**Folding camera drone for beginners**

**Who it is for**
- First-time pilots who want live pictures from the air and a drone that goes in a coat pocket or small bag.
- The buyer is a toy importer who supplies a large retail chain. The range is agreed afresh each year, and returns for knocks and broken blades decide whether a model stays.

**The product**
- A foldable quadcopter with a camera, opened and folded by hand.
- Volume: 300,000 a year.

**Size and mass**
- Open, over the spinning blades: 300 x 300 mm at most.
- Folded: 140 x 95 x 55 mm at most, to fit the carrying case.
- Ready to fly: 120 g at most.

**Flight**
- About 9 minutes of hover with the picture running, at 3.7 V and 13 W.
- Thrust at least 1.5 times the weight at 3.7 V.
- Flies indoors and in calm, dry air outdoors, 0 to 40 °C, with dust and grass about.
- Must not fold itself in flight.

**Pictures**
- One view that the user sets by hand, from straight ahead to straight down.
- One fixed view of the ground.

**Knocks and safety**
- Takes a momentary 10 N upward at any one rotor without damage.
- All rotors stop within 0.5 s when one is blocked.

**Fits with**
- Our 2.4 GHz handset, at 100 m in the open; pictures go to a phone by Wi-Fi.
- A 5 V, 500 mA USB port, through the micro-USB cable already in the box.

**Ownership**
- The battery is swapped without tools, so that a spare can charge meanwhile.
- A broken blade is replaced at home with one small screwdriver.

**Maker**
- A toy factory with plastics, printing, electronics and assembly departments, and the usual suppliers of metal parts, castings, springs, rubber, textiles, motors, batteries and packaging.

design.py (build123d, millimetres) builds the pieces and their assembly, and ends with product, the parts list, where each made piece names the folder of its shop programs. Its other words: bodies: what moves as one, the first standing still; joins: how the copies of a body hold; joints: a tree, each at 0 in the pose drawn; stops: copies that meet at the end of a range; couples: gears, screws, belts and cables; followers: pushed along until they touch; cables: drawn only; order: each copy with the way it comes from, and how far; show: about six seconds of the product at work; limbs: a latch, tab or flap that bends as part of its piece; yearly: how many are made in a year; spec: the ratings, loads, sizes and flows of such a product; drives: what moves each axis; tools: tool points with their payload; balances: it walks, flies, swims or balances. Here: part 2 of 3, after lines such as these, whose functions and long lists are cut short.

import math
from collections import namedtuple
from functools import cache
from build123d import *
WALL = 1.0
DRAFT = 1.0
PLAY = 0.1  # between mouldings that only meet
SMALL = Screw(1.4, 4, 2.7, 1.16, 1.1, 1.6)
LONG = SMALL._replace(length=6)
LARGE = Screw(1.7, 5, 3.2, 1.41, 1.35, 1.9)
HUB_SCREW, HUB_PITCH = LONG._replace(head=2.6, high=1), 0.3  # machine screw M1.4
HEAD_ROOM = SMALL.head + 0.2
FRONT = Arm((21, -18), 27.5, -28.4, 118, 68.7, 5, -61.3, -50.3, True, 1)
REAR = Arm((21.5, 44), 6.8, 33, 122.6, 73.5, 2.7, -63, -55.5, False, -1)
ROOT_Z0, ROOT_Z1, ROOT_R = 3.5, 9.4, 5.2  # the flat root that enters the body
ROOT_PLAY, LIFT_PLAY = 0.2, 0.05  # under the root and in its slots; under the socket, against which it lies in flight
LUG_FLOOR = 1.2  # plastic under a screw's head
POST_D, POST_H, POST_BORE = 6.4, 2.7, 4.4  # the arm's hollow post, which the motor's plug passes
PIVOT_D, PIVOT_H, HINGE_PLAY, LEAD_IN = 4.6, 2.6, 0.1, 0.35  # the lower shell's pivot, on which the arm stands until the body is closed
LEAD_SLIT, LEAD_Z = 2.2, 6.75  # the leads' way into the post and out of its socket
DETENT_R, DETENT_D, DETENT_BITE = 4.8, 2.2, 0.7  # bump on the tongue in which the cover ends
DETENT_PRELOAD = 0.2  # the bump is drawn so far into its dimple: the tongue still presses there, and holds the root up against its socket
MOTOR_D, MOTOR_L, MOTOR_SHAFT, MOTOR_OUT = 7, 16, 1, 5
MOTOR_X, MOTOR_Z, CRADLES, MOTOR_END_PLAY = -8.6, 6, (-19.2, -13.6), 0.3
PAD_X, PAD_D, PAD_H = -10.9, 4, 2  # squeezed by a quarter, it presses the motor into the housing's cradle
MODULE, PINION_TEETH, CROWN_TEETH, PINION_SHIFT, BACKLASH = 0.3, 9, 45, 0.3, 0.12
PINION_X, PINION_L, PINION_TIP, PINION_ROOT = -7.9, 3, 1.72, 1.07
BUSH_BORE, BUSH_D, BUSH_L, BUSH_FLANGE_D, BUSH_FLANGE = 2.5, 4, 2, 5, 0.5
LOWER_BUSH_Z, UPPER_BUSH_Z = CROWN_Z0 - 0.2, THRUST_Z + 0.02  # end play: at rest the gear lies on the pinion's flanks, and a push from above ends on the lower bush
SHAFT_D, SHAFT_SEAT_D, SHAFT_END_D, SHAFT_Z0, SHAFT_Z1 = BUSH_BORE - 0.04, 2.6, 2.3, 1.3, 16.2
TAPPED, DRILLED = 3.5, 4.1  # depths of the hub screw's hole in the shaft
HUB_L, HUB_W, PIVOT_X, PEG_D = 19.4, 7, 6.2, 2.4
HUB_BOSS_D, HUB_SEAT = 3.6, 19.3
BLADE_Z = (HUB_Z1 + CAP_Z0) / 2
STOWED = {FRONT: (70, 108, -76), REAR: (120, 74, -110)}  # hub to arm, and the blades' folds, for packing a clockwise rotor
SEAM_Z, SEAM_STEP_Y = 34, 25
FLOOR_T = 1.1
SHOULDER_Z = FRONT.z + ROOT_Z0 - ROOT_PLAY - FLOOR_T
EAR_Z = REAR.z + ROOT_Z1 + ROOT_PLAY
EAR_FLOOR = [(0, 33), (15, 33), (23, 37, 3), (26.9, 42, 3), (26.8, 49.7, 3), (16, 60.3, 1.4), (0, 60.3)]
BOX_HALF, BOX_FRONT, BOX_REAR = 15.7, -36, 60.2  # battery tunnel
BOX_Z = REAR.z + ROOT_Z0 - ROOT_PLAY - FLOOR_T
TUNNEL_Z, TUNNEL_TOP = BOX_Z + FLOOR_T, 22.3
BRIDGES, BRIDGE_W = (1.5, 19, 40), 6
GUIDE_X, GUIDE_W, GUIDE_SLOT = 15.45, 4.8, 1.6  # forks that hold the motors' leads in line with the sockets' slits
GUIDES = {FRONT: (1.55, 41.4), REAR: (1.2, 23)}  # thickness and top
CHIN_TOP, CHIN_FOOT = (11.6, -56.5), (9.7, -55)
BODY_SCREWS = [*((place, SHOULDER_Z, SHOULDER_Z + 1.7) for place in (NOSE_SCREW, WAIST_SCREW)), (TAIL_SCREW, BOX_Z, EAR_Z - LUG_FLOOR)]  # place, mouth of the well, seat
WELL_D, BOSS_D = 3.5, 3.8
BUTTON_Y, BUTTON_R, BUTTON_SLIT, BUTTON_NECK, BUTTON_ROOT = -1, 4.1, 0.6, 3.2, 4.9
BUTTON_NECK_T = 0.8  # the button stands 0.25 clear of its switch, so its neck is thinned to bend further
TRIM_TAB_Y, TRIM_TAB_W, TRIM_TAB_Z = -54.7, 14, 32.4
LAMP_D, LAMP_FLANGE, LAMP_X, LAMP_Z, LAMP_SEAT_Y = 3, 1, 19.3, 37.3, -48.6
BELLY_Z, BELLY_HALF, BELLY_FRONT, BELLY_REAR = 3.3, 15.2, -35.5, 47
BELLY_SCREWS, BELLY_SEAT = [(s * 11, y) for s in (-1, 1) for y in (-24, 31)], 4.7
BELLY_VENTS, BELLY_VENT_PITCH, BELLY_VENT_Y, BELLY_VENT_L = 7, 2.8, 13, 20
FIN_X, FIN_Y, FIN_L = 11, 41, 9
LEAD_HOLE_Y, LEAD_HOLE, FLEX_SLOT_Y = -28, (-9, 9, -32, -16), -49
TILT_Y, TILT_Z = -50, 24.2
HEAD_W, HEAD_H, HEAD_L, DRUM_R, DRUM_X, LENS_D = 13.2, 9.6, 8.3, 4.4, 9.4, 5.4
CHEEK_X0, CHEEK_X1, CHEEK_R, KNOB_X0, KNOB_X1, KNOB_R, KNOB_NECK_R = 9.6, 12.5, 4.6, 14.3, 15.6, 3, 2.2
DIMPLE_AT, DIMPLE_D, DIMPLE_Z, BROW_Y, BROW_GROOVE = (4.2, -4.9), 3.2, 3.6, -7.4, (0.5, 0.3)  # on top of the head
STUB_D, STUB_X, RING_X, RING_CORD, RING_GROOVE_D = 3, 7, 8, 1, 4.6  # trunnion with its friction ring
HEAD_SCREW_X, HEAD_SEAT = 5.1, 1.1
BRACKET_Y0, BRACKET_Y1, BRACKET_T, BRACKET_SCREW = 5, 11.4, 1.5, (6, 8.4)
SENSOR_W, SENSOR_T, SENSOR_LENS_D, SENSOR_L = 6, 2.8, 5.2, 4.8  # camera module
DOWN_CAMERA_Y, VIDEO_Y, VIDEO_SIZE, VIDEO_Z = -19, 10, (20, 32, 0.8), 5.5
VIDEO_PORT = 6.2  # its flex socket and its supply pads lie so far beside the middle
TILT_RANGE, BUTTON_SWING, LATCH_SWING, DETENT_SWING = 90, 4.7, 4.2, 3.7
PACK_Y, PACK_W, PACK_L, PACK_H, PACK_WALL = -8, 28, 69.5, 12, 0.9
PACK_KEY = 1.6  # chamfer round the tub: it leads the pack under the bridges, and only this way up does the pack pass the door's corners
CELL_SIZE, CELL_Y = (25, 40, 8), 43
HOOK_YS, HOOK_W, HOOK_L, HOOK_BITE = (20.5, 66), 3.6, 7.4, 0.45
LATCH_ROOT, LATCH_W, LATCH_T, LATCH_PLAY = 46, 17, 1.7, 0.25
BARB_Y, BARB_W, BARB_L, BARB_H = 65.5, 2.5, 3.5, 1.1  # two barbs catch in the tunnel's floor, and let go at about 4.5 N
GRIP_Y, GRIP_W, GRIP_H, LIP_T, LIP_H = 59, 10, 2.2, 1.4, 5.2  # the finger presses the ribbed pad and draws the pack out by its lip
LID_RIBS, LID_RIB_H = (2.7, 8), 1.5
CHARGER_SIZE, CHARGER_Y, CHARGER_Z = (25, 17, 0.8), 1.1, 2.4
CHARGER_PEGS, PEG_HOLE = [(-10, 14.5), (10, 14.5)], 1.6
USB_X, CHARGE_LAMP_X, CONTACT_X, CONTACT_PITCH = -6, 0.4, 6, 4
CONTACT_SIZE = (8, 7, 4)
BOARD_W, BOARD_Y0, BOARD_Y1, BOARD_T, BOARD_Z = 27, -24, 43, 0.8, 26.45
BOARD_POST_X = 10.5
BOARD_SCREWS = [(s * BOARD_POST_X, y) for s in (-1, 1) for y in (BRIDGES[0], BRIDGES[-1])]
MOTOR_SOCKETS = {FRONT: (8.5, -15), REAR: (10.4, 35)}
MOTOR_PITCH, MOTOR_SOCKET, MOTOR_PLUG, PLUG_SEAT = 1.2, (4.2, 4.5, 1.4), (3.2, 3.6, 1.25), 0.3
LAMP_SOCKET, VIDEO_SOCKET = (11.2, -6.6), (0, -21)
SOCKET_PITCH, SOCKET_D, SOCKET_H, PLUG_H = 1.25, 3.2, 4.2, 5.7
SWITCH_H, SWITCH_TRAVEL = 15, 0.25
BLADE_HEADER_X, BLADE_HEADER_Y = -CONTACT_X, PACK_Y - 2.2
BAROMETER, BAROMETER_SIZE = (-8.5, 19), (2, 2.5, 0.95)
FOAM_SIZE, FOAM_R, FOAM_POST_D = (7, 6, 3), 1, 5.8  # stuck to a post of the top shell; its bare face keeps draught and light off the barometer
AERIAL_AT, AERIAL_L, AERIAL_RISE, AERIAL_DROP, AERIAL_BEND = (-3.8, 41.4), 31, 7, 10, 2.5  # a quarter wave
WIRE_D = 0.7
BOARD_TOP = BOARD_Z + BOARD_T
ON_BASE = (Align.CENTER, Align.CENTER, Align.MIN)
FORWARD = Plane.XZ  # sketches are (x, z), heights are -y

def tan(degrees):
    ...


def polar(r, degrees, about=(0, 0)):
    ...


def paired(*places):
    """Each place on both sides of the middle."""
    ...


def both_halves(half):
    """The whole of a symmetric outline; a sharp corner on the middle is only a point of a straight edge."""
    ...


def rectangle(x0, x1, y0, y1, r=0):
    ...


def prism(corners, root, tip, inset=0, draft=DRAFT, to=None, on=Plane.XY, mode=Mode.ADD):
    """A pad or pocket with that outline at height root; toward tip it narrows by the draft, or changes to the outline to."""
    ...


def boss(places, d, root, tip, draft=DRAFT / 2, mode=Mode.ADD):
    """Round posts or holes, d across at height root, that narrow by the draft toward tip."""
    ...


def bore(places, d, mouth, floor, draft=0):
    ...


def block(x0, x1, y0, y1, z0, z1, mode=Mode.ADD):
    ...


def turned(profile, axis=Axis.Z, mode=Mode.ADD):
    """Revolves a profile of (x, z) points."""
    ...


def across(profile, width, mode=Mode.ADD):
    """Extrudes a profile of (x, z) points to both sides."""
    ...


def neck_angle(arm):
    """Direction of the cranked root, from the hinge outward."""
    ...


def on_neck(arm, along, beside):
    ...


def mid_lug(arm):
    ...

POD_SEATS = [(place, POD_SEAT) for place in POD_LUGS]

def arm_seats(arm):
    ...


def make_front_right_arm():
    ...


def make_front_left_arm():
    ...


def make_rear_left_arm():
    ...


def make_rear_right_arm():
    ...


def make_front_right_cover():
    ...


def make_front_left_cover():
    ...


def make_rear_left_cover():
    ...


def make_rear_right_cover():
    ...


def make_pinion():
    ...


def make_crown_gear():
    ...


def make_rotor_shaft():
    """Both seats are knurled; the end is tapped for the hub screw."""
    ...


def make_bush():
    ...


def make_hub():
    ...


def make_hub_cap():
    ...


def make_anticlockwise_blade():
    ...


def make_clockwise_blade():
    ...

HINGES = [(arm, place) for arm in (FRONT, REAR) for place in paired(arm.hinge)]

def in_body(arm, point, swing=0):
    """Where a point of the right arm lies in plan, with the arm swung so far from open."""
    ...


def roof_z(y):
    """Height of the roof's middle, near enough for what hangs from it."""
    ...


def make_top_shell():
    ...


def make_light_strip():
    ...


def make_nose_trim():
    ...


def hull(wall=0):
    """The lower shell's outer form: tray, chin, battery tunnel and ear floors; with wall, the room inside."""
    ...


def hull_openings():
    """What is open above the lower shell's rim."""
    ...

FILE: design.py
@cache
def ear_pockets():
    with BuildPart() as pockets:
        prism(both_halves(EAR_FLOOR), EAR_Z + 1, TUNNEL_Z, WALL)
        prism(rectangle(-BOX_HALF + 0.1, BOX_HALF - 0.1, 30, 65), TUNNEL_Z - 1, EAR_Z + 2, draft=DRAFT / 2, mode=Mode.SUBTRACT)
    return pockets.part


@cache
def under_bridges():
    """The tunnel's floor is open under each bridge of its roof."""
    with BuildPart() as windows:
        for y in BRIDGES:
            prism(rectangle(-PACK_W / 2 - 0.3, PACK_W / 2 + 0.3, y - BRIDGE_W / 2 - 0.25, y + BRIDGE_W / 2 + 0.25), BOX_Z - 0.1, TUNNEL_TOP, draft=0.6 * DRAFT)
    return windows.part


def make_lower_shell():
    floor, header, deck = SHOULDER_Z + FLOOR_T, BLADE_HEADER_Y - 2.1, TUNNEL_TOP + FLOOR_T
    with BuildPart() as shell:
        add(hull())
        add([hull(WALL), hull_openings(), ear_pockets()], mode=Mode.SUBTRACT)
        for s in (-1, 1):  # closes the step in the seam
            prism(rectangle(s * (BOX_HALF - 0.7), s * 17.5, SEAM_STEP_Y - 1.7, SEAM_STEP_Y - 0.4), SHOULDER_Z + 0.2, EAR_Z, draft=DRAFT / 2)
        # all inside is: bridges with the flight board's posts, stops for the pack and its plug
        for y in BRIDGES:
            prism(rectangle(-BOX_HALF + 0.4, BOX_HALF - 0.4, y - BRIDGE_W / 2, y + BRIDGE_W / 2), BOX_Z + 0.5, deck, draft=DRAFT / 2)
        for arm, (x, y) in HINGES:  # a fork for each motor's leads, on a rib of the tunnel's wall
            s, root, (thick, top) = math.copysign(1, x), floor if arm is FRONT else EAR_Z, GUIDES[arm]
            foot = GUIDE_X - thick - (root - TUNNEL_Z) * tan(DRAFT / 2)
            prism(rectangle(s * foot, s * (BOX_HALF - 0.6), y - GUIDE_W / 2 - 0.2, y + GUIDE_W / 2 + 0.2), TUNNEL_Z - 0.3, root - 0.2, draft=DRAFT / 2)
            prism(rectangle(s * (GUIDE_X - thick), s * GUIDE_X, y - GUIDE_W / 2, y + GUIDE_W / 2), root - 0.3, top, draft=DRAFT / 2)
            prism(rectangle(s * BOARD_W / 2, s * BOX_HALF, y - GUIDE_SLOT / 2, y + GUIDE_SLOT / 2), top + 1, arm.z + ROOT_Z1 + POST_H - 0.5,
                  draft=DRAFT / 2, mode=Mode.SUBTRACT)
        add(under_bridges(), mode=Mode.SUBTRACT)
        boss(BOARD_SCREWS, 3.4, TUNNEL_TOP + 0.5, BOARD_Z)
        bore(BOARD_SCREWS, SMALL.pilot, BOARD_Z, TUNNEL_TOP)
        boss(paired((BOARD_POST_X, BRIDGES[1])), 1.8, TUNNEL_TOP + 0.5, BOARD_Z)
        prism(rectangle(2, BOX_HALF - 0.8, PACK_Y - 1.1, PACK_Y), TUNNEL_Z - 0.3, TUNNEL_Z + 3, draft=DRAFT / 2)
        prism(rectangle(BLADE_HEADER_X - 3, BLADE_HEADER_X + 3, header - 1.2, header), TUNNEL_Z - 0.3, CONTACT_Z + 1.5, draft=DRAFT / 2)
        # the floor's notch for the pack's finger pad, with a pocket on each side for a barb
        prism(rectangle(-GRIP_W / 2 - 0.5, GRIP_W / 2 + 0.5, PACK_Y + GRIP_Y - 1.5, BOX_REAR + 2, 1), TUNNEL_Z + 0.1, BOX_Z - 0.1, draft=0, mode=Mode.SUBTRACT)
        prism(rectangle(-LATCH_W / 2 - 0.5, LATCH_W / 2 + 0.5, PACK_Y + BARB_Y - BARB_L - 0.5, PACK_Y + BARB_Y + LATCH_PLAY, 0.3), TUNNEL_Z + 0.1, BOX_Z - 0.1,
              draft=0, mode=Mode.SUBTRACT)
        for s in (-1, 1):  # rests under the board's front end
            prism(rectangle(s * (BOARD_W / 2 - 1.2), s * (BOX_HALF - 0.5), BOARD_Y0 + 1.5, BOARD_Y0 + 3), TUNNEL_Z - 0.3, BOARD_Z, draft=DRAFT / 2)
        # groove for the nose trim, and ribs that locate the top shell
        prism(rectangle(-5, 5, TRIM_TAB_Y + 1.1 + PLAY, TRIM_TAB_Y + 2.3), floor - 0.3, SEAM_Z)
        for y in (4, 20):
            for s in (-1, 1):
                prism(rectangle(s * 15.4, s * 17.45, y - 0.6, y + 0.6), floor - 0.3, SEAM_Z + 1.8)
        block(-2, 2, CHIN_FOOT[1] + 0.4, CHIN_FOOT[1] + 1.8, TILT_Z + HEAD_H / 2 + 0.01, SHOULDER_Z + 0.1)  # stop for the camera looking ahead
        # hinge pivots, cored from below, with a dimple for the detent at each end of the swing
        for arm, (x, y) in HINGES:
            z = arm.z + ROOT_Z0 - ROOT_PLAY
            boss([(x, y)], PIVOT_D, z - 0.3, z + PIVOT_H - LEAD_IN, draft=0)
            boss([(x, y)], PIVOT_D, z + PIVOT_H - LEAD_IN, z + PIVOT_H, 45)
            bore([(x, y)], PIVOT_D - 2.2, z - FLOOR_T - 0.1, z + PIVOT_H - WALL, DRAFT)
            dimples = [in_body(arm, on_neck(arm, DETENT_R, 0), swing) for swing in (0, arm.fold)]
            bore([(math.copysign(u, x), v) for u, v in dimples], DETENT_D - 2 * (ROOT_PLAY + DETENT_PRELOAD), z, z - DETENT_BITE + DETENT_PRELOAD - 0.05, 45)
        for place, mouth, seat in BODY_SCREWS:
            boss(paired(place), WELL_D + 2, mouth + 0.4, seat + LUG_FLOOR)
            bore(paired(place), WELL_D, mouth, seat, DRAFT / 2)
            bore(paired(place), LARGE.clear, seat, seat + LUG_FLOOR)
        bracket = paired((BRACKET_SCREW[0], TILT_Y + BRACKET_SCREW[1]))
        boss(bracket, BOSS_D, floor - 0.3, SHOULDER_Z + 5.3)
        bore(bracket, LARGE.pilot, SHOULDER_Z, SHOULDER_Z + 4.3)
        boss(BELLY_SCREWS, 3.4, BOX_Z + 0.3, BELLY_SEAT + WALL)
        bore(BELLY_SCREWS, SMALL.pilot, BELLY_SEAT + WALL, BOX_Z + 0.25)
        # ways for the camera's flex and the video module's lead
        prism(rectangle(-3.5, 3.5, FLEX_SLOT_Y - 2.5, FLEX_SLOT_Y + 2, 0.5), floor + 0.1, SHOULDER_Z - 0.1, draft=0, mode=Mode.SUBTRACT)
        prism(rectangle(*LEAD_HOLE, 1), TUNNEL_Z + 0.1, BOX_Z - 0.1, draft=0, mode=Mode.SUBTRACT)
    return shell.part


def belly_form(wall):
    foot = rectangle(-BELLY_HALF + 1, BELLY_HALF - 1, BELLY_FRONT + 5, BELLY_REAR - 1.5, 2.5)
    return prism(foot, BELLY_Z + wall, BOX_Z + wall, 0.85 * wall, to=rectangle(-BELLY_HALF, BELLY_HALF, BELLY_FRONT, BELLY_REAR, 2.5), mode=Mode.PRIVATE)


def make_belly_cover():
    floor, half = BELLY_Z + WALL, SENSOR_W / 2 + PLAY
    with BuildPart() as cover:
        add(belly_form(0))
        add(belly_form(WALL), mode=Mode.SUBTRACT)
        for x, y in paired((FIN_X, FIN_Y)):
            prism(rectangle(x - 0.9, x + 0.9, y - FIN_L / 2, y + FIN_L / 2 - 1, 0.6), BELLY_Z + 0.1, 0,
                  to=rectangle(x - 0.6, x + 0.6, y - 1, y + FIN_L / 2 - 1.3, 0.5))
        boss(BELLY_SCREWS, SMALL.head + 2.2, floor - 0.3, BELLY_SEAT + WALL)
        bore(BELLY_SCREWS, SMALL.head + 0.3, BELLY_Z, BELLY_SEAT)
        bore(BELLY_SCREWS, SMALL.clear, BELLY_SEAT, BELLY_SEAT + WALL)
        # nest of the downward camera, and corner seats of the video module
        prism(rectangle(-half - 1, half + 1, DOWN_CAMERA_Y - half - 1, DOWN_CAMERA_Y + half + 1, 0.8), floor - 0.3, floor + 2.4, draft=0)
        prism(rectangle(-half, half, DOWN_CAMERA_Y - half, DOWN_CAMERA_Y + half), floor + 2.4, BELLY_Z + SENSOR_L - SENSOR_T + PLAY, draft=0, mode=Mode.SUBTRACT)
        bore([(0, DOWN_CAMERA_Y)], LENS_D, BELLY_Z, floor + 2)
        w, length = VIDEO_SIZE[0] / 2, VIDEO_SIZE[1] / 2
        for s in (-1, 1):
            for y in (VIDEO_Y - length + 3, VIDEO_Y + length - 3):
                block(s * (w - 1), s * (w + 1.1), y - 1.5, y + 1.5, floor - 0.3, VIDEO_Z + 1.2)
        block(-w - PLAY, w + PLAY, VIDEO_Y - length, VIDEO_Y + length, VIDEO_Z, VIDEO_Z + 2, Mode.SUBTRACT)
        with BuildSketch(Plane.XY.offset(BELLY_Z)):
            with Locations((0, BELLY_VENT_Y - 3)):
                with GridLocations(BELLY_VENT_PITCH, 0, BELLY_VENTS, 1):
                    SlotOverall(BELLY_VENT_L - 2, 1.3, rotation=90)
        extrude(amount=WALL, mode=Mode.SUBTRACT)
    return cover.part


# ---------------------------------------------------------------- camera

BRACKET_TOP = SHOULDER_Z - TILT_Z


def make_camera_bracket():
    r = STUB_D / 2
    with BuildPart() as bracket:
        turned([(STUB_X, 0), (STUB_X + 0.03, r - 0.3), (STUB_X + 0.35, r), (CHEEK_X0, r), (CHEEK_X0 + 0.1, CHEEK_R),
                (CHEEK_X1 - 0.6, CHEEK_R), (CHEEK_X1 - 0.1, CHEEK_R - 0.5), (CHEEK_X1, CHEEK_R - 0.9), (CHEEK_X1 + 1.1, KNOB_NECK_R), (KNOB_X0, KNOB_NECK_R),
                (KNOB_X0 + 0.05, KNOB_R), (KNOB_X1 - 0.5, KNOB_R), (KNOB_X1 - 0.1, KNOB_R - 0.4), (KNOB_X1, 0)], Axis.X)
        block(CHEEK_X0 + 0.4, CHEEK_X1 - 0.7, 0, BRACKET_Y0 + 0.5, -1.4, 1.4)
        prism(rectangle(CHEEK_X0 + 0.2, CHEEK_X1 - 0.5, BRACKET_Y0, BRACKET_Y1), BRACKET_TOP - BRACKET_T, -1.4,
              to=rectangle(CHEEK_X0 + 0.3, CHEEK_X1 - 0.6, BRACKET_Y0 + 0.1, BRACKET_Y0 + 3))
        mirror(about=Plane.YZ)
        block(-CHEEK_X1 + 0.5, CHEEK_X1 - 0.5, BRACKET_Y0, BRACKET_Y1, BRACKET_TOP - BRACKET_T, BRACKET_TOP)
        prism(rectangle(-1.2, 1.2, HEAD_H / 2 + 0.03, BRACKET_Y1 - 0.2), BRACKET_TOP, -5,
              to=rectangle(-1.1, 1.1, HEAD_H / 2 - 0.09, BRACKET_Y0 + 1.2))  # stop for the head looking down
        bore(paired(BRACKET_SCREW), LARGE.clear, BRACKET_TOP, BRACKET_TOP - BRACKET_T)
    return bracket.part


def half_drum(way):
    """Half of the head's drum, ahead of the axis (-1) or behind it (1)."""
    with BuildPart() as drum:
        turned(both_halves([(DRUM_X - 0.5, DRUM_R), (DRUM_X - 0.1, DRUM_R - 0.4), (DRUM_X, 0)]), Axis.X)
        block(-20, 20, 0, -way * 10, -10, 10, Mode.SUBTRACT)
    return drum.part


def trunnion_seats():
    r, groove = STUB_D / 2 + PLAY, 0.65
    for s in (-1, 1):
        turned([(s * x, z) for x, z in [(STUB_X - 0.15, 0), (STUB_X - 0.1, r), (RING_X - groove, r), (RING_X - groove, RING_GROOVE_D / 2),
                                        (RING_X + groove, RING_GROOVE_D / 2), (RING_X + groove, r), (DRUM_X + 1, r), (DRUM_X + 1, 0)]], Axis.X, Mode.SUBTRACT)


def head_screw_holes(d, y0, y1):
    with Locations(*[Location((x, (y0 + y1) / 2, 0), (90, 0, 0)) for x in (-HEAD_SCREW_X, HEAD_SCREW_X)]):
        Cylinder(d / 2, abs(y1 - y0), mode=Mode.SUBTRACT)


SENSOR_Y = -HEAD_L + 0.7  # the front camera's lens face


@cache
def head_marks():
    """Two round dimples in the top of the head, and a groove on each side that leaves a brow over the lens."""
    (width, depth), slope = BROW_GROOVE, 1 / (HEAD_W / 2)
    with BuildPart() as marks:
        boss(paired(DIMPLE_AT), DIMPLE_D, DIMPLE_Z, HEAD_H, -DRAFT)
        for s in (-1, 1):
            line = [(s * x, HEAD_H / 2 - 0.1 - depth - slope * x) for x in (0.7, HEAD_W / 2 - 1.3)]
            prism([*line, *[(x, HEAD_H) for x, _ in reversed(line)]], -BROW_Y - width, -BROW_Y, draft=0, on=FORWARD)
    return marks.part


def make_camera_front():
    face = [(-HEAD_W / 2, -HEAD_H / 2, 1.4), (HEAD_W / 2, -HEAD_H / 2, 1.4), (HEAD_W / 2, HEAD_H / 2 - 0.9, 1.4),
            (0, HEAD_H / 2 + 0.1, 3), (-HEAD_W / 2, HEAD_H / 2 - 0.9, 1.4)]
    half = SENSOR_W / 2 + PLAY
    with BuildPart() as front:
        prism(face, 0, HEAD_L, draft=1.5, on=FORWARD)
        fillet(front.edges().group_by(Axis.Y)[0], 0.4)
        add(half_drum(-1))
        add(head_marks(), mode=Mode.SUBTRACT)
        prism(face, HEAD_L, HEAD_L - 0.4, 1.1, draft=20, on=FORWARD, mode=Mode.SUBTRACT)
        prism(rectangle(-half, half, -half, half), 0, -SENSOR_Y - SENSOR_L + SENSOR_T, -0.1, on=FORWARD, mode=Mode.SUBTRACT)
        with Locations(Location((0, -HEAD_L / 2, 0), (90, 0, 0))):
            Cylinder(LENS_D / 2, HEAD_L, mode=Mode.SUBTRACT)
        trunnion_seats()
        head_screw_holes(SMALL.pilot, 0, -HEAD_L + 2)
    return front.part


def make_camera_back():
    with BuildPart() as back:
        add(half_drum(1))
        with Locations(Rotation(0, 90, 0)):
            Cylinder(DRUM_R - 1.2, 5.4, mode=Mode.SUBTRACT)
        block(-2.7, 2.7, 0, DRUM_R, 1, 3, Mode.SUBTRACT)  # way for the flex
        trunnion_seats()
        head_screw_holes(SMALL.clear, 0, HEAD_SEAT)
        head_screw_holes(HEAD_ROOM, HEAD_SEAT, DRUM_R + 1)
    return back.part


# ---------------------------------------------------------------- battery pack

PACK = rectangle(-PACK_W / 2, PACK_W / 2, 0, PACK_L, 1.2)
LID_Z, LATCH_Z = PACK_H - PACK_WALL, PACK_H - LATCH_T
LATCH_STOP = LATCH_Z - (PACK_L - LATCH_ROOT) * tan(LATCH_SWING) - 0.05  # the tub's end wall stops the latch short of the cell
CHARGER_TOP = CHARGER_Z + CHARGER_SIZE[2]
CONTACT_Z = TUNNEL_Z + PACK_H - CHARGER_TOP - CONTACT_SIZE[2] / 2  # in the aircraft
USB_W, USB_Z0, USB_Z1 = 8.2, CHARGER_TOP - 0.4, CHARGER_TOP + 3.1
PACK_INSIDE = PACK_W / 2 - PACK_WALL
HOOK_ROOT_X, HOOK_Z = PACK_INSIDE - 0.22, LID_Z - HOOK_L + 1.4  # a hook's outer face at its root, and the face with which it holds


@cache
def pack_windows():
    """Windows for the charging lamp and the contacts in front, and for the lid's hooks at the sides."""
    with BuildPart() as front:
        block(CHARGE_LAMP_X - 0.7, CHARGE_LAMP_X + 0.7, -1, PACK_WALL + 0.15, CHARGER_TOP, CHARGER_TOP + 1.4)
        block(CONTACT_X - 3.4, CONTACT_X + 3.4, -1, PACK_WALL + 0.15, CHARGER_TOP, CHARGER_TOP + CONTACT_SIZE[2])
    with BuildPart() as side:
        for y in HOOK_YS:
            block(PACK_INSIDE - 0.15, PACK_W / 2 + 1, y - HOOK_W / 2 - 0.2, y + HOOK_W / 2 + 0.2, HOOK_Z - 1.7, HOOK_Z + 0.03)
    return front.part, side.part, mirror(side.part, Plane.YZ)


@cache
def tub_form(wall=0):
    """The tub's outer form; with wall, the room inside."""
    knee = PACK_KEY + wall * tan(22.5)
    with BuildPart() as form:
        prism(PACK, LID_Z, knee, wall, DRAFT / 2)
        prism(PACK, knee, wall, wall + (LID_Z - knee) * tan(DRAFT / 2), 45)
    return form.part


@cache
def tub_notches():
    """Open to the rim: the charging socket, which stands out over its board's edge, drops into one, and the latch sinks into the other."""
    with BuildPart() as notches:
        prism(rectangle(USB_X - USB_W / 2, USB_X + USB_W / 2, -1, PACK_WALL + 0.3), USB_Z0, LID_Z, draft=-DRAFT / 2)
        prism(rectangle(-LATCH_W / 2 - 0.4, LATCH_W / 2 + 0.4, PACK_L - 1.2, PACK_L + 1), LATCH_STOP, LID_Z, draft=-DRAFT / 2)
    return notches.part


def make_battery_tub():
    with BuildPart() as tub:
        add(tub_form())
        add([tub_form(PACK_WALL), tub_notches()], mode=Mode.SUBTRACT)
        boss(CHARGER_PEGS, 3, PACK_WALL / 2, CHARGER_Z)
        boss(CHARGER_PEGS, PEG_HOLE - PLAY, CHARGER_Z, CHARGER_TOP + 0.6, draft=0)
        block(-1, 1, PACK_WALL, 4, PACK_WALL - 0.05, CHARGER_Z)
        y = CELL_Y - CELL_SIZE[1] / 2 - 0.6
        block(-9, 0, y - PACK_WALL, y, PACK_WALL / 2, PACK_WALL + 2.4)  # keeps the cell off the board
        add(pack_windows(), mode=Mode.SUBTRACT)
    return tub.part


def make_battery_lid():
    half, inside, grip = LATCH_W / 2, PACK_INSIDE - 0.15, GRIP_W / 2
    lengthwise = Plane((0, 0, 0), x_dir=(0, 1, 0), z_dir=(1, 0, 0))  # sketches are (y, z), heights are x
    with BuildPart() as lid:
        prism(PACK, LID_Z, PACK_H)
        split(bisect_by=Plane((0, 0.45, PACK_H), z_dir=(0, 1, -1)))  # the chamfered nose rides over the gaps in the tunnel's floor
        # the latch's tongue, the bar at its root, and ribs that carry its moment to the front hooks
        block(-half, half, LATCH_ROOT, PACK_L, LATCH_Z, LID_Z)
        block(0.5 - inside, inside - 0.5, LATCH_ROOT - 5, LATCH_ROOT, LATCH_Z, LID_Z)
        for x, y in paired(*[(x, HOOK_YS[0]) for x in LID_RIBS]):
            block(x - PACK_WALL / 2, x + PACK_WALL / 2, y, LATCH_ROOT - 1, LID_Z - LID_RIB_H, LID_Z)
        barb = [(BARB_Y - BARB_L, PACK_H), (BARB_Y, PACK_H), (BARB_Y, PACK_H + BARB_H), (BARB_Y - 0.7, PACK_H + BARB_H)]
        for s in (-1, 1):
            block(s * half, s * (half + 1), LATCH_ROOT, PACK_L, LID_Z, PACK_H, Mode.SUBTRACT)
            prism(barb, s * (half - BARB_W), s * half, draft=0, on=lengthwise)
            for y in HOOK_YS:
                block(s * HOOK_ROOT_X, s * PACK_W / 2, y - HOOK_W / 2 - 0.1, y + HOOK_W / 2 + 0.1, LID_Z, PACK_H, Mode.SUBTRACT)
                hook = [(HOOK_ROOT_X - 1, LID_Z), (HOOK_ROOT_X, LID_Z), (inside, HOOK_Z), (PACK_INSIDE + HOOK_BITE, HOOK_Z),
                        (PACK_INSIDE + HOOK_BITE, HOOK_Z - 0.3), (inside - 0.1, LID_Z - HOOK_L), (inside - 0.95, LID_Z - HOOK_L)]
                add(Pos(0, y, 0) * across([(s * x, z) for x, z in hook], HOOK_W, Mode.PRIVATE))
        boss(CHARGER_PEGS, 3.4, LID_Z + 0.1, CHARGER_TOP + 0.05)
        bore(CHARGER_PEGS, PEG_HOLE, CHARGER_TOP, LID_Z - 1, DRAFT / 2)
        prism(rectangle(USB_X - USB_W / 2 + PLAY, USB_X + USB_W / 2 - PLAY, 0.1, 0.2 + PACK_WALL), LID_Z + 0.1, USB_Z1, draft=DRAFT / 2)  # shuts the socket's notch
        # finger pad, cored from inside, with its ribs and its lip
        prism(rectangle(-grip, grip, GRIP_Y, PACK_L - 0.05, 0.6), PACK_H, PACK_H + GRIP_H)
        prism(rectangle(0.1 - grip, grip - 0.1, PACK_L - 0.15 - LIP_T, PACK_L - 0.15, 0.5), PACK_H + GRIP_H, PACK_H + LIP_H)
        for k in range(4):
            block(0.8 - grip, grip - 0.8, GRIP_Y + 0.5 + 1.9 * k, GRIP_Y + 1.4 + 1.9 * k, PACK_H + GRIP_H, PACK_H + GRIP_H + 0.4)
        prism(rectangle(1.2 - grip, grip - 1.2, GRIP_Y + 1.2, PACK_L - LIP_T - 0.2, 0.5), LATCH_Z, PACK_H + GRIP_H - WALL, mode=Mode.SUBTRACT)
    return lid.part



def make_flight_board():
    with BuildPart() as board:
        with BuildSketch():
            with Locations((0, (BOARD_Y0 + BOARD_Y1) / 2)):
                RectangleRounded(BOARD_W, BOARD_Y1 - BOARD_Y0, 2)
        extrude(amount=BOARD_T)
        bore(BOARD_SCREWS, SMALL.clear, 0, BOARD_T)
    return board.part


def make_charge_board():
    with BuildPart() as board:
        with BuildSketch():
            with Locations((0, CHARGER_Y + CHARGER_SIZE[1] / 2)):
                RectangleRounded(*CHARGER_SIZE[:2], 1)
        extrude(amount=CHARGER_SIZE[2])
        bore(CHARGER_PEGS, PEG_HOLE, 0, CHARGER_SIZE[2])
    return board.part


def make_barometer_pad():
    with BuildPart() as pad:
        with BuildSketch():
            RectangleRounded(*FOAM_SIZE[:2], FOAM_R)
        extrude(amount=FOAM_SIZE[2])
    return pad.part


def make_barometer():
    with BuildPart() as sensor:
        Box(*BAROMETER_SIZE, align=ON_BASE)
        bore([(0, 0.6)], 0.4, BAROMETER_SIZE[2], BAROMETER_SIZE[2] - 0.3)
    return sensor.part


def make_aerial():
    """A stiff wire that rises from the board, runs aft clear of its planes, and turns down toward the pack."""
    run = AERIAL_L - AERIAL_RISE - AERIAL_DROP + (4 - math.pi) * AERIAL_BEND
    with BuildPart() as aerial:
        with BuildLine(Plane.YZ):
            FilletPolyline((0, 0), (0, AERIAL_RISE), (run, AERIAL_RISE), (run, AERIAL_RISE - AERIAL_DROP), radius=AERIAL_BEND)
        with BuildSketch():
            Circle(WIRE_D / 2)
        sweep()
    return aerial.part


def make_screw(size, pointed=True):
    r, head = size.d / 2, size.head / 2
    tip, point = (0.15, 0.8 * size.d) if pointed else (r - 0.15, 0.15)
    with BuildPart() as screw:
        turned([(0, -size.length), (tip, -size.length), (r, point - size.length), (r, 0), (head, 0),
                (head, 0.58 * size.high), (0.7 * head, size.high), (0, size.high)])
        with BuildSketch(Plane.XY.offset(size.high)):
            Rectangle(head, 0.25 * size.d)
            Rectangle(0.25 * size.d, head)
        extrude(amount=-size.high / 2, mode=Mode.SUBTRACT)
    return screw.part


def make_motor_can():
    with BuildPart() as can:
        boss([(0, 0)], MOTOR_D, -MOTOR_L, 0, draft=0)
        fillet(can.edges().group_by(Axis.Z)[-1], 0.4)
        boss([(0, 0)], 2.5, 0, 0.5, draft=0)
        bore([(0, 0)], MOTOR_D - 1, -MOTOR_L, 0.4 - MOTOR_L)
        bore([(0, 0)], MOTOR_SHAFT + 0.06, 0.5, 2 - MOTOR_L)
    return can.part

def make_motor_shaft():
    with BuildPart() as shaft:
        boss([(0, 0)], MOTOR_SHAFT, 3 - MOTOR_L, MOTOR_OUT, draft=0)
        chamfer(shaft.edges().group_by(Axis.Z)[-1], 0.1)
    return shaft.part


def make_lamp():
    with BuildPart() as lamp:
        boss([(0, 0)], LAMP_D, 0, 5.2, draft=0)
        fillet(lamp.edges().group_by(Axis.Z)[-1], 1.45)
        boss([(0, 0)], 3.8, 0, LAMP_FLANGE, draft=0)
        for x in (-1.25, 1.25):
            block(x - 0.25, x + 0.25, -0.25, 0.25, -4, 0)
    return lamp.part


def make_tilt_ring():
    with BuildPart() as ring:
        Torus((STUB_D + RING_CORD) / 2, RING_CORD / 2)
    return ring.part


def make_motor_pad():
    with BuildPart() as pad:
        turned([(0, 0), (PAD_D / 2, 0), (0.85 * PAD_D / 2, -PAD_H), (0, -PAD_H)])
    return pad.part


def make_camera_module():
    """The lens face is at z = 0 and looks up."""
    half = SENSOR_W / 2
    with BuildPart() as module:
        block(-half, half, -half, half, -SENSOR_L, SENSOR_T - SENSOR_L)
        boss([(0, 0)], SENSOR_LENS_D, SENSOR_T - SENSOR_L, 0, draft=0)
        bore([(0, 0)], SENSOR_LENS_D - 1.2, 0, -0.6, 60)
    return module.part


def make_video_module():
    w, length, t = VIDEO_SIZE[0] / 2, VIDEO_SIZE[1] / 2, VIDEO_SIZE[2]
    with BuildPart() as module:
        block(-w, w, -length, length, 0, t)
        block(-7, 7, -6, 11, t, t + 1.8)  # shield over the radio and the image processor
        for x in (0, VIDEO_PORT):  # sockets of the cameras' flexes
            block(x - 2.7, x + 2.7, -length, 3.5 - length, t, t + 1.2)
    return module.part


def make_cell():
    with BuildPart() as cell:
        Box(*CELL_SIZE, align=ON_BASE)
        fillet(cell.edges().filter_by(Axis.Y), 2)
    return cell.part


def make_pack_contacts():
    w, length, h = CONTACT_SIZE
    with BuildPart() as socket:
        block(-w / 2, w / 2, 0, length, 0, h)
        for x in (-CONTACT_PITCH / 2, CONTACT_PITCH / 2):
            block(x - 0.3, x + 0.3, 0, length - 1.5, 0.6, h - 0.6, Mode.SUBTRACT)
    return socket.part


def make_blade_header():
    """It hangs under the flight board, whose underside is z = 0; its two blades point at the pack."""
    z = CONTACT_Z - BOARD_Z
    with BuildPart() as header:
        block(-CONTACT_SIZE[0] / 2, CONTACT_SIZE[0] / 2, -2, 2, z - 2.2, 0)
        for x in (-CONTACT_PITCH / 2, CONTACT_PITCH / 2):
            prism([(x - 0.3, 2), (x + 0.3, 2), (x + 0.3, 7), (x + 0.1, 7.8), (x - 0.1, 7.8), (x - 0.3, 7)], z - 1.2, z + 1.2, draft=0)
    return header.part


def make_socket(ways):
    """Keyed socket of 1.25 pitch."""
    w = (ways - 1) * SOCKET_PITCH / 2 + 1.5
    with BuildPart() as socket:
        block(-w, w, -SOCKET_D / 2, SOCKET_D / 2, 0, SOCKET_H)
        block(0.45 - w, w - 0.45, 0.45 - SOCKET_D / 2, SOCKET_D / 2 - 0.45, 1.2, SOCKET_H, Mode.SUBTRACT)
        block(-0.4, 0.4, 0, SOCKET_D / 2, 2, SOCKET_H, Mode.SUBTRACT)
    return socket.part


def make_plug(ways):
    w = (ways - 1) * SOCKET_PITCH / 2 + 1.06
    with BuildPart() as plug:
        block(-w, w, 0.45 - SOCKET_D / 2, SOCKET_D / 2 - 0.45, 1.2, PLUG_H)
        block(-0.35, 0.35, 0, SOCKET_D / 2 - 0.1, 2.2, PLUG_H)
    return plug.part


def make_motor_socket():
    """Keyed socket of 1.2 pitch. Its plug is pressed in from above, and the leads leave toward -y."""
    (w, length, h), (plug_w, plug_l, _) = MOTOR_SOCKET, MOTOR_PLUG
    with BuildPart() as socket:
        Box(w, length, h, align=ON_BASE)
        block(-plug_w / 2, plug_w / 2, -plug_l / 2, plug_l / 2, PLUG_SEAT, h, Mode.SUBTRACT)
        block(-MOTOR_PITCH, MOTOR_PITCH, -length / 2, 0, PLUG_SEAT, h, Mode.SUBTRACT)
    return socket.part


def make_motor_plug():
    w, length, h = MOTOR_PLUG
    with BuildPart() as plug:
        block(-w / 2 - 0.01, w / 2 + 0.01, -length / 2, length / 2, PLUG_SEAT, PLUG_SEAT + h)
        block(0.1 - MOTOR_PITCH, MOTOR_PITCH - 0.1, -MOTOR_SOCKET[1] / 2, 0, PLUG_SEAT, PLUG_SEAT + h)
    return plug.part


def make_switch_body():
    with BuildPart() as body:
        block(-3, 3, -3, 3, 0, 3.5)
        bore([(0, 0)], 3.7, 3.5, 2.2)
        for y in (-2.25, 2.25):
            block(-4.5, 4.5, y - 0.35, y + 0.35, 0, 0.3)
    return body.part


def make_switch_button():
    with BuildPart() as button:
        boss([(0, 0)], 3.5, 2.7, SWITCH_H, DRAFT)
        chamfer(button.edges().group_by(Axis.Z)[-1], 0.15)
    return button.part


# ---------------------------------------------------------------- placing

# A corner of the aircraft: its arm, the side it is on, the hub's bearing in plan, and each blade's fold from straight out
Corner = namedtuple("Corner", "name arm x hub folds")
CORNERS = [Corner("front right", FRONT, 1, -44, (-28, -111)), Corner("front left", FRONT, -1, 18, (-33, 108)),
           Corner("rear left", REAR, -1, 62, (-75, 86)), Corner("rear right", REAR, 1, 118, (75, -86))]


def hand(corner):
    """1 for the arm as drawn, whose rotor turns clockwise; -1 for its mirror image."""
    return corner.x * corner.arm.side


def arm_bearing(corner):
    return corner.arm.angle if corner.x > 0 else 180 - corner.arm.angle


def arm_at(corner):
    x, y = in_body(corner.arm, (0, 0))
    return Location((corner.x * x, y, corner.arm.z), (0, 0, arm_bearing(corner)))


def rotor_at(corner):
    return arm_at(corner) * Rot(0, 0, corner.hub - arm_bearing(corner))


def blade_at(corner, k):
    return rotor_at(corner) * Rot(0, 0, 180 * k) * Location((PIVOT_X, 0, BLADE_Z), (0, 0, corner.folds[k]))


def motor_at(corner):
    return arm_at(corner) * Location((MOTOR_X, 0, MOTOR_Z), (0, 90, 0))


def pinion_turn(corner):
    """The pinion's turn about the motor's shaft that puts a tooth into a gap of the crown gear."""
    return 180 + (corner.hub - arm_bearing(corner)) % (360 / CROWN_TEETH) * CROWN_TEETH / PINION_TEETH


def from_below(x, y, z):
    return Location((x, y, z), (180, 0, 0))


CAMERA_AT, PACK_AT = Pos(0, TILT_Y, TILT_Z), Location((0, PACK_Y, TUNNEL_Z + PACK_H), (0, 180, 0))
LOOKING_AHEAD = Rot(90, 0, 0)
SOCKETS = [(c.x * MOTOR_SOCKETS[c.arm][0], MOTOR_SOCKETS[c.arm][1], c.x * 90) for c in CORNERS]  # of the motors: x, y, turn
LAMP_SOCKETS = paired((*LAMP_SOCKET, 90))


if __name__ == "__main__":
    small, long, large, hub_screw = make_screw(SMALL), make_screw(LONG), make_screw(LARGE), make_screw(HUB_SCREW, pointed=False)
    tilt_ring, pad, motor_socket, motor_plug = make_tilt_ring(), make_motor_pad(), make_motor_socket(), make_motor_plug()
    can, motor_shaft, pinion, crown, shaft, bush = make_motor_can(), make_motor_shaft(), make_pinion(), make_crown_gear(), make_rotor_shaft(), make_bush()
    hub, cap, clockwise, anticlockwise = make_hub(), make_hub_cap(), make_clockwise_blade(), make_anticlockwise_blade()
    lamp, camera, socket, plug = make_lamp(), make_camera_module(), make_socket(2), make_plug(2)
    assembly = Compound(children=[
        Pos() * make_lower_shell(),  # Lower shell-1
        Pos() * make_top_shell(),  # Top shell-1
        Pos() * make_belly_cover(),  # Belly cover-1
        Pos() * make_nose_trim(),  # Nose trim-1
        Pos() * make_light_strip(),  # Light strip-1
        *[Pos(x, LAMP_SEAT_Y + LAMP_FLANGE, LAMP_Z) * LOOKING_AHEAD * lamp for x in (-LAMP_X, LAMP_X)],  # Nose lamp
        *[from_below(x, y, seat) * large for place, _, seat in BODY_SCREWS for x, y in paired(place)],  # Body screw
        *[from_below(x, y, BELLY_SEAT) * small for x, y in BELLY_SCREWS],  # Belly screw
        Pos(0, 0, BOARD_Z) * make_flight_board(),  # Flight board-1
        *[Pos(x, y, BOARD_TOP) * small for x, y in BOARD_SCREWS],  # Board screw
        Pos(0, BUTTON_Y, BOARD_TOP) * make_switch_body(),  # Power switch-1
        Pos(0, BUTTON_Y, BOARD_TOP) * make_switch_button(),  # Power switch button-1
        Pos(BLADE_HEADER_X, BLADE_HEADER_Y, BOARD_Z) * make_blade_header(),  # Battery header-1
        *[Location((x, y, BOARD_TOP), turn) * motor_socket for x, y, turn in SOCKETS],  # Motor socket
        *[Location((x, y, BOARD_TOP), turn) * motor_plug for x, y, turn in SOCKETS],  # Motor plug
        *[Location((x, y, BOARD_TOP), turn) * socket for x, y, turn in LAMP_SOCKETS],  # Socket
        *[Location((x, y, BOARD_TOP), turn) * plug for x, y, turn in LAMP_SOCKETS],  # Plug
        Pos(*AERIAL_AT, BOARD_TOP) * make_aerial(),  # Aerial-1
        Pos(*VIDEO_SOCKET, BOARD_TOP) * make_socket(3),  # Video socket-1
        Pos(*VIDEO_SOCKET, BOARD_TOP) * make_plug(3),  # Video plug-1
        Pos(*BAROMETER, BOARD_TOP) * make_barometer(),  # Barometer-1
        Pos(*BAROMETER, BOARD_TOP) * make_barometer_pad(),  # Barometer pad-1
        Pos(0, VIDEO_Y, VIDEO_Z) * make_video_module(),  # Video module-1
        CAMERA_AT * Pos(0, SENSOR_Y, 0) * LOOKING_AHEAD * camera,  # Camera module-1
        from_below(0, DOWN_CAMERA_Y, BELLY_Z + PLAY) * camera,  # Camera module-2
        CAMERA_AT * make_camera_bracket(),  # Camera bracket-1
        *[CAMERA_AT * from_below(x, y, BRACKET_TOP - BRACKET_T) * large for x, y in paired(BRACKET_SCREW)],  # Bracket screw
        CAMERA_AT * make_camera_front(),  # Camera front-1
        CAMERA_AT * make_camera_back(),  # Camera back-1
        *[CAMERA_AT * Location((x, HEAD_SEAT, 0), (-90, 0, 0)) * small for x in (-HEAD_SCREW_X, HEAD_SCREW_X)],  # Camera screw
        *[CAMERA_AT * Location((x, 0, 0), (0, 90, 0)) * tilt_ring for x in (-RING_X, RING_X)],  # Tilt ring
        PACK_AT * make_battery_tub(),  # Battery tub-1
        PACK_AT * make_battery_lid(),  # Battery lid-1
        PACK_AT * Pos(0, CELL_Y, PACK_WALL) * make_cell(),  # Cell-1
        PACK_AT * Pos(0, 0, CHARGER_Z) * make_charge_board(),  # Charge board-1
        PACK_AT * Pos(CONTACT_X, CHARGER_Y, CHARGER_TOP) * make_pack_contacts(),  # Pack contacts-1
        arm_at(CORNERS[0]) * make_front_right_arm(),  # Front right arm-1
        arm_at(CORNERS[1]) * make_front_left_arm(),  # Front left arm-1
        arm_at(CORNERS[2]) * make_rear_left_arm(),  # Rear left arm-1
        arm_at(CORNERS[3]) * make_rear_right_arm(),  # Rear right arm-1
        arm_at(CORNERS[0]) * make_front_right_cover(),  # Front right cover-1
        arm_at(CORNERS[1]) * make_front_left_cover(),  # Front left cover-1
        arm_at(CORNERS[2]) * make_rear_left_cover(),  # Rear left cover-1
        arm_at(CORNERS[3]) * make_rear_right_cover(),  # Rear right cover-1
        *[arm_at(c) * from_below(*place, seat) * small for c in CORNERS for place, seat in arm_seats(c.arm)],  # Arm screw
        *[arm_at(c) * from_below(*place, seat) * long for c in CORNERS for place, seat in POD_SEATS],  # Pod screw
        *[arm_at(c) * from_below(PAD_X, 0, WALL) * pad for c in CORNERS],  # Motor pad
        *[motor_at(c) * can for c in CORNERS],  # Motor
        *[motor_at(c) * motor_shaft for c in CORNERS],  # Motor shaft
        *[motor_at(c) * Pos(0, 0, PINION_X - MOTOR_X) * Rot(0, 0, pinion_turn(c)) * pinion for c in CORNERS],  # Pinion
        *[rotor_at(c) * crown for c in CORNERS],  # Crown gear
        *[rotor_at(c) * shaft for c in CORNERS],  # Rotor shaft
        *[arm_at(c) * place * bush for c in CORNERS for place in (Pos(0, 0, UPPER_BUSH_Z), from_below(0, 0, LOWER_BUSH_Z))],  # Bush
        *[rotor_at(c) * hub for c in CORNERS],  # Hub
        *[rotor_at(c) * cap for c in CORNERS],  # Hub cap
        *[rotor_at(c) * Pos(0, 0, HUB_SEAT) * hub_screw for c in CORNERS],  # Hub screw
        *[blade_at(c, k) * clockwise for c in CORNERS if hand(c) > 0 for k in (0, 1)],  # Clockwise blade
        *[blade_at(c, k) * anticlockwise for c in CORNERS if hand(c) < 0 for k in (0, 1)],  # Anticlockwise blade
    ])


def moulded(name, material, finish):
    return {name: {"folder": name.lower().replace(" ", "_"), "material": material, "finish": finish}}


WHITE, BLACK = "#e9ebe4 plastic", "#232323 plastic"
MOTOR = "coreless motor 7 x 16, shaft 1, 3.7 V, 60000 rpm, knurled shaft end, long leads; in pairs, one clockwise (red and blue leads) and one anticlockwise (white and black)"
SWITCH = "tactile switch 6 x 6 x 15, surface mount, 1.6 N"
PIECES = {
    **moulded("Top shell", "ABS", WHITE), **moulded("Lower shell", "ABS", WHITE), **moulded("Belly cover", "ABS", WHITE),
    **moulded("Nose trim", "ABS", "#d8dad4 plastic"), **moulded("Light strip", "PC", "#123c9c plastic"),
    **{name: piece for c in CORNERS for part in ("arm", "cover") for name, piece in moulded(f"{c.name.capitalize()} {part}", "ABS", BLACK).items()},
    **moulded("Camera bracket", "ABS", BLACK), **moulded("Camera front", "ABS", BLACK), **moulded("Camera back", "ABS", BLACK),
    **moulded("Battery tub", "ABS", BLACK), **moulded("Battery lid", "ABS", BLACK),
    **moulded("Hub", "ABS", BLACK), **moulded("Hub cap", "ABS", BLACK),
    **moulded("Clockwise blade", "PP", "#3c3d42 plastic"), **moulded("Anticlockwise blade", "PP", "#3c3d42 plastic"),
    **moulded("Pinion", "PA6", "white plastic"), **moulded("Crown gear", "acetal (POM)", "white plastic"),
    "Rotor shaft": {"folder": "rotor_shaft", "material": "stainless steel 420", "finish": "steel",
                    "threads": [{"male": False, "d": HUB_SCREW.d, "pitch": HUB_PITCH, "from": [0, 0, SHAFT_Z1], "to": [0, 0, SHAFT_Z1 - TAPPED]}]},
    "Bush": {"bought": f"flanged sintered bush {BUSH_BORE} x {BUSH_D} x {BUSH_L}, flange {BUSH_FLANGE_D} x {BUSH_FLANGE}, oil-soaked",
             "material": "sintered bronze", "finish": "brass", "grams": 0.12},
    "Flight board": {"folder": "flight_board", "material": "FR4", "finish": "green"},
    "Charge board": {"folder": "charge_board", "material": "FR4", "finish": "green"},
    "Barometer pad": {"folder": "barometer_pad", "material": "foam", "finish": "dark grey foam"},
    "Motor": {"bought": MOTOR, "material": "steel, nickel plated", "finish": "nickel", "grams": 2.5},
    "Motor shaft": {"bought": MOTOR, "material": "stainless steel", "finish": "steel", "grams": 0.15},
    "Power switch": {"bought": SWITCH, "material": "pa6", "finish": "black plastic", "grams": 0.25},
    "Power switch button": {"bought": SWITCH, "material": "pom", "finish": "grey plastic", "grams": 0.14},
    "Cell": {"bought": "lithium polymer pouch cell 802540, 3.7 V, 650 mAh, 20 C, with 10 A protection board and thermistor, leads",
             "material": "cell in aluminium foil", "finish": "aluminium", "grams": 15},
    "Pack contacts": {"bought": "battery blade socket, 2 poles at 4 mm, 10 A", "material": "pa6", "finish": "black plastic", "grams": 0.4},
    "Battery header": {"bought": "battery blade header, 2 poles at 4 mm, 10 A", "material": "pa6", "finish": "black plastic", "grams": 0.7},
    "Motor socket": {"bought": "Pico-EZmate header 78171-0002, 2 poles, 3 A", "material": "pa6", "finish": "black plastic", "grams": 0.04},
    "Motor plug": {"bought": "Pico-EZmate plug 78172-0002, 2 poles, 3 A, crimped on the motor's leads", "material": "pa6", "finish": "black plastic", "grams": 0.03},
    "Aerial": {"bought": f"wire aerial 2.4 GHz, {AERIAL_L} long, insulated", "material": "copper", "finish": "black plastic", "grams": 0.05},
    "Socket": {"bought": "PicoBlade header 53047-0210, 2 poles, 1 A", "material": "pa6", "finish": "white plastic", "grams": 0.06},
    "Plug": {"bought": "PicoBlade plug 51021-0200, 2 poles, 1 A", "material": "pa6", "finish": "white plastic", "grams": 0.04},
    "Video socket": {"bought": "PicoBlade header 53047-0310, 3 poles, 1 A", "material": "pa6", "finish": "white plastic", "grams": 0.08},
    "Video plug": {"bought": "PicoBlade plug 51021-0300, 3 poles, 1 A", "material": "pa6", "finish": "white plastic", "grams": 0.05},
    "Barometer": {"bought": "pressure sensor BMP280, 3 V", "material": "steel", "finish": "steel", "grams": 0.02},
    "Video module": {"bought": "Wi-Fi video module 2.4 GHz for two cameras, 3.7 V 1 W", "material": "FR4", "finish": "green", "grams": 2.4},
    "Camera module": {"bought": "camera module 6 x 6 with lens and flex", "material": "pc", "finish": "#08080c plastic", "grams": 0.4},
    "Nose lamp": {"bought": "LED 3", "finish": "clear"},
    "Tilt ring": {"bought": f"ORING {STUB_D}x{RING_CORD}"},
    "Motor pad": {"bought": f"FOOT {PAD_D}x{PAD_H}"},
    **{f"{name} screw": {"bought": f"TAPPING {SMALL.d}x{SMALL.length}"} for name in ("Arm", "Belly", "Board", "Camera")},
    "Hub screw": {"bought": f"cross-head pan screw M{HUB_SCREW.d} x {HUB_SCREW.length}, with locking patch", "material": "steel", "finish": "zinc steel", "grams": 0.1,
                  "threads": [{"male": True, "d": HUB_SCREW.d, "pitch": HUB_PITCH, "from": [0, 0, 0], "to": [0, 0, -HUB_SCREW.length]}]},
    "Pod screw": {"bought": f"TAPPING {LONG.d}x{LONG.length}"},
    **{f"{name} screw": {"bought": f"TAPPING {LARGE.d}x{LARGE.length}"} for name in ("Body", "Bracket")},
}
UP, DOWN, AHEAD, ASTERN = [0, 0, 1], [0, 0, -1], [0, -1, 0], [0, 1, 0]
RATIO = CROWN_TEETH / PINION_TEETH


def point(place, *local):
    return list((place * Pos(*local)).position)


def way(place, *local):
    return list((Vector(point(place, *local)) - place.position).normalized())


def copies(name, count, first=1):
    return [f"{name}-{first + k}" for k in range(count)]


def put(names, comes_from=None, travel=12):
    return {"put": [names] if isinstance(names, str) else names, **({"from": comes_from, "travel": travel} if comes_from else {})}


def group(name, comes_from, travel, *steps):
    return [{"group": name, "steps": list(steps)}, put(f"@{name}", comes_from, travel)]


def blades_of(n):
    return copies("Clockwise blade" if hand(CORNERS[n]) > 0 else "Anticlockwise blade", 2, 1 + n // 2 * 2)


def fold_to(corner, k, angle):
    """The blade joint's value at which it stands so far from straight out, counted anticlockwise on a clockwise rotor."""
    return hand(corner) * angle - corner.folds[k]


def stowed(corner):
    hub, *folds = STOWED[corner.arm]
    turn = (hand(corner) * (corner.hub - arm_bearing(corner)) - hub + 180) % 360 - 180
    return {**{f"{corner.name} blade {k + 1}": fold_to(corner, k, folds[k]) for k in (0, 1)}, f"{corner.name} rotor": round(turn, 1)}


def cable(d, finish, *through):
    return {"d": d, "finish": finish, "through": [list(p) for p in through]}


def motor_lead(corner, s):
    """From the motor's cap along the arm, up through the hinge post, and through the socket's slit and the fork to its plug; folding only twists it."""
    arm, at, name, x = corner.arm, arm_at(corner), f"{corner.name} arm", corner.x
    beside, hinge_x, inward, bend = 0.4 * s, x * arm.hinge[0], [-x, 0, 0], 2.4
    y, out, fork = arm.hinge[1] + arm.side * beside, arm.z + ROOT_Z1 + POST_H + 0.7, x * (GUIDE_X - WIRE_D / 2)
    plug = [x * (MOTOR_SOCKETS[arm][0] + MOTOR_SOCKET[1] / 2), MOTOR_SOCKETS[arm][1] + s * MOTOR_PITCH / 2, BOARD_TOP + PLUG_SEAT + MOTOR_PLUG[2] / 2]
    along = lambda u, v, z, turn=0: (name, point(at, u, hand(corner) * v, z), way(at, *polar(-1, hand(corner) * turn), 0))
    inside = [along(MOTOR_X - MOTOR_L + 0.4, 1.4 * s, MOTOR_Z), along(mid_lug(arm)[0], 2.4 * s, LEAD_Z), along(arm.step - 0.5, beside, LEAD_Z),
              along(*on_neck(arm, 4, beside), LEAD_Z, neck_angle(arm)), along(*on_neck(arm, bend, beside), LEAD_Z, neck_angle(arm)),
              (name, [hinge_x, y, arm.z + LEAD_Z + bend], UP), ("body", [hinge_x - x * bend, y, out], inward)]
    if arm is FRONT:
        down = plug[0] + x * bend
        over = [("body", [down + x * bend, y, out], inward), ("body", [down, y, out - bend], DOWN), ("body", [down, plug[1], plug[2] + bend], DOWN)]
    else:
        level = plug[2] + beside
        over = [("body", [fork + x * bend, y, out], inward), ("body", [fork, y, out + bend], UP), ("body", [fork, y, level - bend], UP),
                ("body", [fork, y - bend, level], AHEAD), ("body", [fork, plug[1] + bend, level], AHEAD)]
    colour = (("red", "blue"), ("white", "black"))[hand(corner) < 0][s * x > 0]
    return cable(WIRE_D, f"{colour} plastic", *inside, *over, ("body", plug, inward))


def lamp_lead(x, s):
    y, lane, pole = LAMP_SEAT_Y + 5, x * (LAMP_SOCKET[0] - 0.6 - 0.4 * s), LAMP_SOCKET[1] - s * SOCKET_PITCH / 2
    return cable(WIRE_D, "red plastic" if s > 0 else "black plastic", ("body", [x * (LAMP_X - 1.25 * s), y, LAMP_Z], ASTERN),
                 ("body", [x * (LAMP_X - 4.6), y + 3.8 - s, LAMP_Z], [-x, 0, 0]),
                 ("body", [lane, y + 9, LAMP_Z], ASTERN), ("body", [lane, pole - 4, LAMP_Z], ASTERN),
                 ("body", [x * LAMP_SOCKET[0], pole, BOARD_TOP + PLUG_H], DOWN))


def video_lead(k, colour):
    x, pad, top, low = VIDEO_SOCKET[0] + k * SOCKET_PITCH, k * 0.9 - VIDEO_PORT, BOARD_TOP + PLUG_H, VIDEO_Z + VIDEO_SIZE[2] + WIRE_D / 2
    return cable(WIRE_D, f"{colour} plastic", ("body", [x, VIDEO_SOCKET[1], top], UP),
                 ("body", [x, (VIDEO_SOCKET[1] + LEAD_HOLE_Y) / 2, top + 3.5], AHEAD), ("body", [x, LEAD_HOLE_Y, top], DOWN),
                 ("body", [pad, LEAD_HOLE_Y, TUNNEL_Z], DOWN), ("body", [pad, LEAD_HOLE_Y + 3.5, low], ASTERN),
                 ("body", [pad, VIDEO_Y - VIDEO_SIZE[1] / 2 + 1.5, low], ASTERN))


BODIES = {"body": ["Lower shell-1"], "camera": ["Camera front-1", "Camera back-1", "Camera module-1", *copies("Camera screw", 2)],
          "switch": ["Power switch button-1"],
          "battery": ["Battery tub-1", "Battery lid-1", "Cell-1", "Charge board-1", "Pack contacts-1"]}
ALL_PLUGS = [*copies("Motor plug", len(SOCKETS)), *copies("Plug", len(LAMP_SOCKETS)), "Video plug-1"]
ALL_SOCKETS = [*copies("Motor socket", len(SOCKETS)), *copies("Socket", len(LAMP_SOCKETS)), "Video socket-1"]
JOINS = [["Light strip-1", "Top shell-1", "glue"], ["Video module-1", "Belly cover-1", "glue"],
         ["Camera module-1", "Camera front-1", "glue"], ["Camera module-2", "Belly cover-1", "glue"],
         ["Barometer pad-1", "Top shell-1", "glue"], ["Cell-1", "Battery tub-1", "glue"],
         ["Battery lid-1", "Battery tub-1", "snap"], ["Pack contacts-1", "Charge board-1", "solder"],
         *[[part, "Flight board-1", "solder"] for part in ("Power switch-1", "Barometer-1", "Battery header-1", "Aerial-1", *ALL_SOCKETS)],
         *[[plug, socket, "press"] for plug, socket in zip(ALL_PLUGS, ALL_SOCKETS)],
         *[[part, "Nose trim-1", "press"] for part in copies("Nose lamp", 2)]]
JOINTS = [{"name": "camera tilt", "type": "hinge", "on": "body", "moves": "camera", "at": [0, TILT_Y, TILT_Z], "axis": [1, 0, 0],
           "range": [0, TILT_RANGE], "holds_by": ["Tilt ring-1", "Camera front-1"]},
          {"name": "battery", "type": "slide", "on": "body", "moves": "battery", "at": point(PACK_AT, 0, 0, PACK_H / 2), "axis": ASTERN,
           "range": [0, PACK_L], "comes_out": True, "after": {"battery latch": LATCH_SWING}},
          {"name": "switch", "type": "slide", "on": "body", "moves": "switch", "at": [0, BUTTON_Y, BOARD_TOP + SWITCH_H], "axis": DOWN, "range": [0, SWITCH_TRAVEL]}]
LIMBS = [{"name": "power button", "of": "Top shell-1", "box": [[-BUTTON_R - 0.2, BUTTON_Y - BUTTON_R - 0.2, BOARD_TOP + SWITCH_H - 1],
                                                               [BUTTON_R + 0.2, BUTTON_ROOT, 46]],
          "at": [0, BUTTON_ROOT, roof_z(BUTTON_ROOT) - BUTTON_NECK_T / 2], "axis": [1, 0, 0], "range": [0, BUTTON_SWING]},
         {"name": "battery latch", "of": "Battery lid-1", "box": [[-LATCH_W / 2 - 0.4, LATCH_ROOT + 0.05, LATCH_Z - 0.2], [LATCH_W / 2 + 0.4, PACK_L + 1, PACK_H + LIP_H + 0.2]],
          "at": point(PACK_AT, 0, LATCH_ROOT, PACK_H - LATCH_T / 2), "axis": [1, 0, 0], "range": [0, LATCH_SWING]}]
STOPS = [{"joint": "camera tilt", "at": 0, "between": ["Camera front-1", "Lower shell-1"]},
         {"joint": "camera tilt", "at": TILT_RANGE, "between": ["Camera front-1", "Camera bracket-1"]},
         {"joint": "battery", "at": 0, "between": ["Battery tub-1", "Lower shell-1"]}]
COUPLES, DRIVES, ARM_STEPS, PROPELLER_STEPS = [], [], [], []
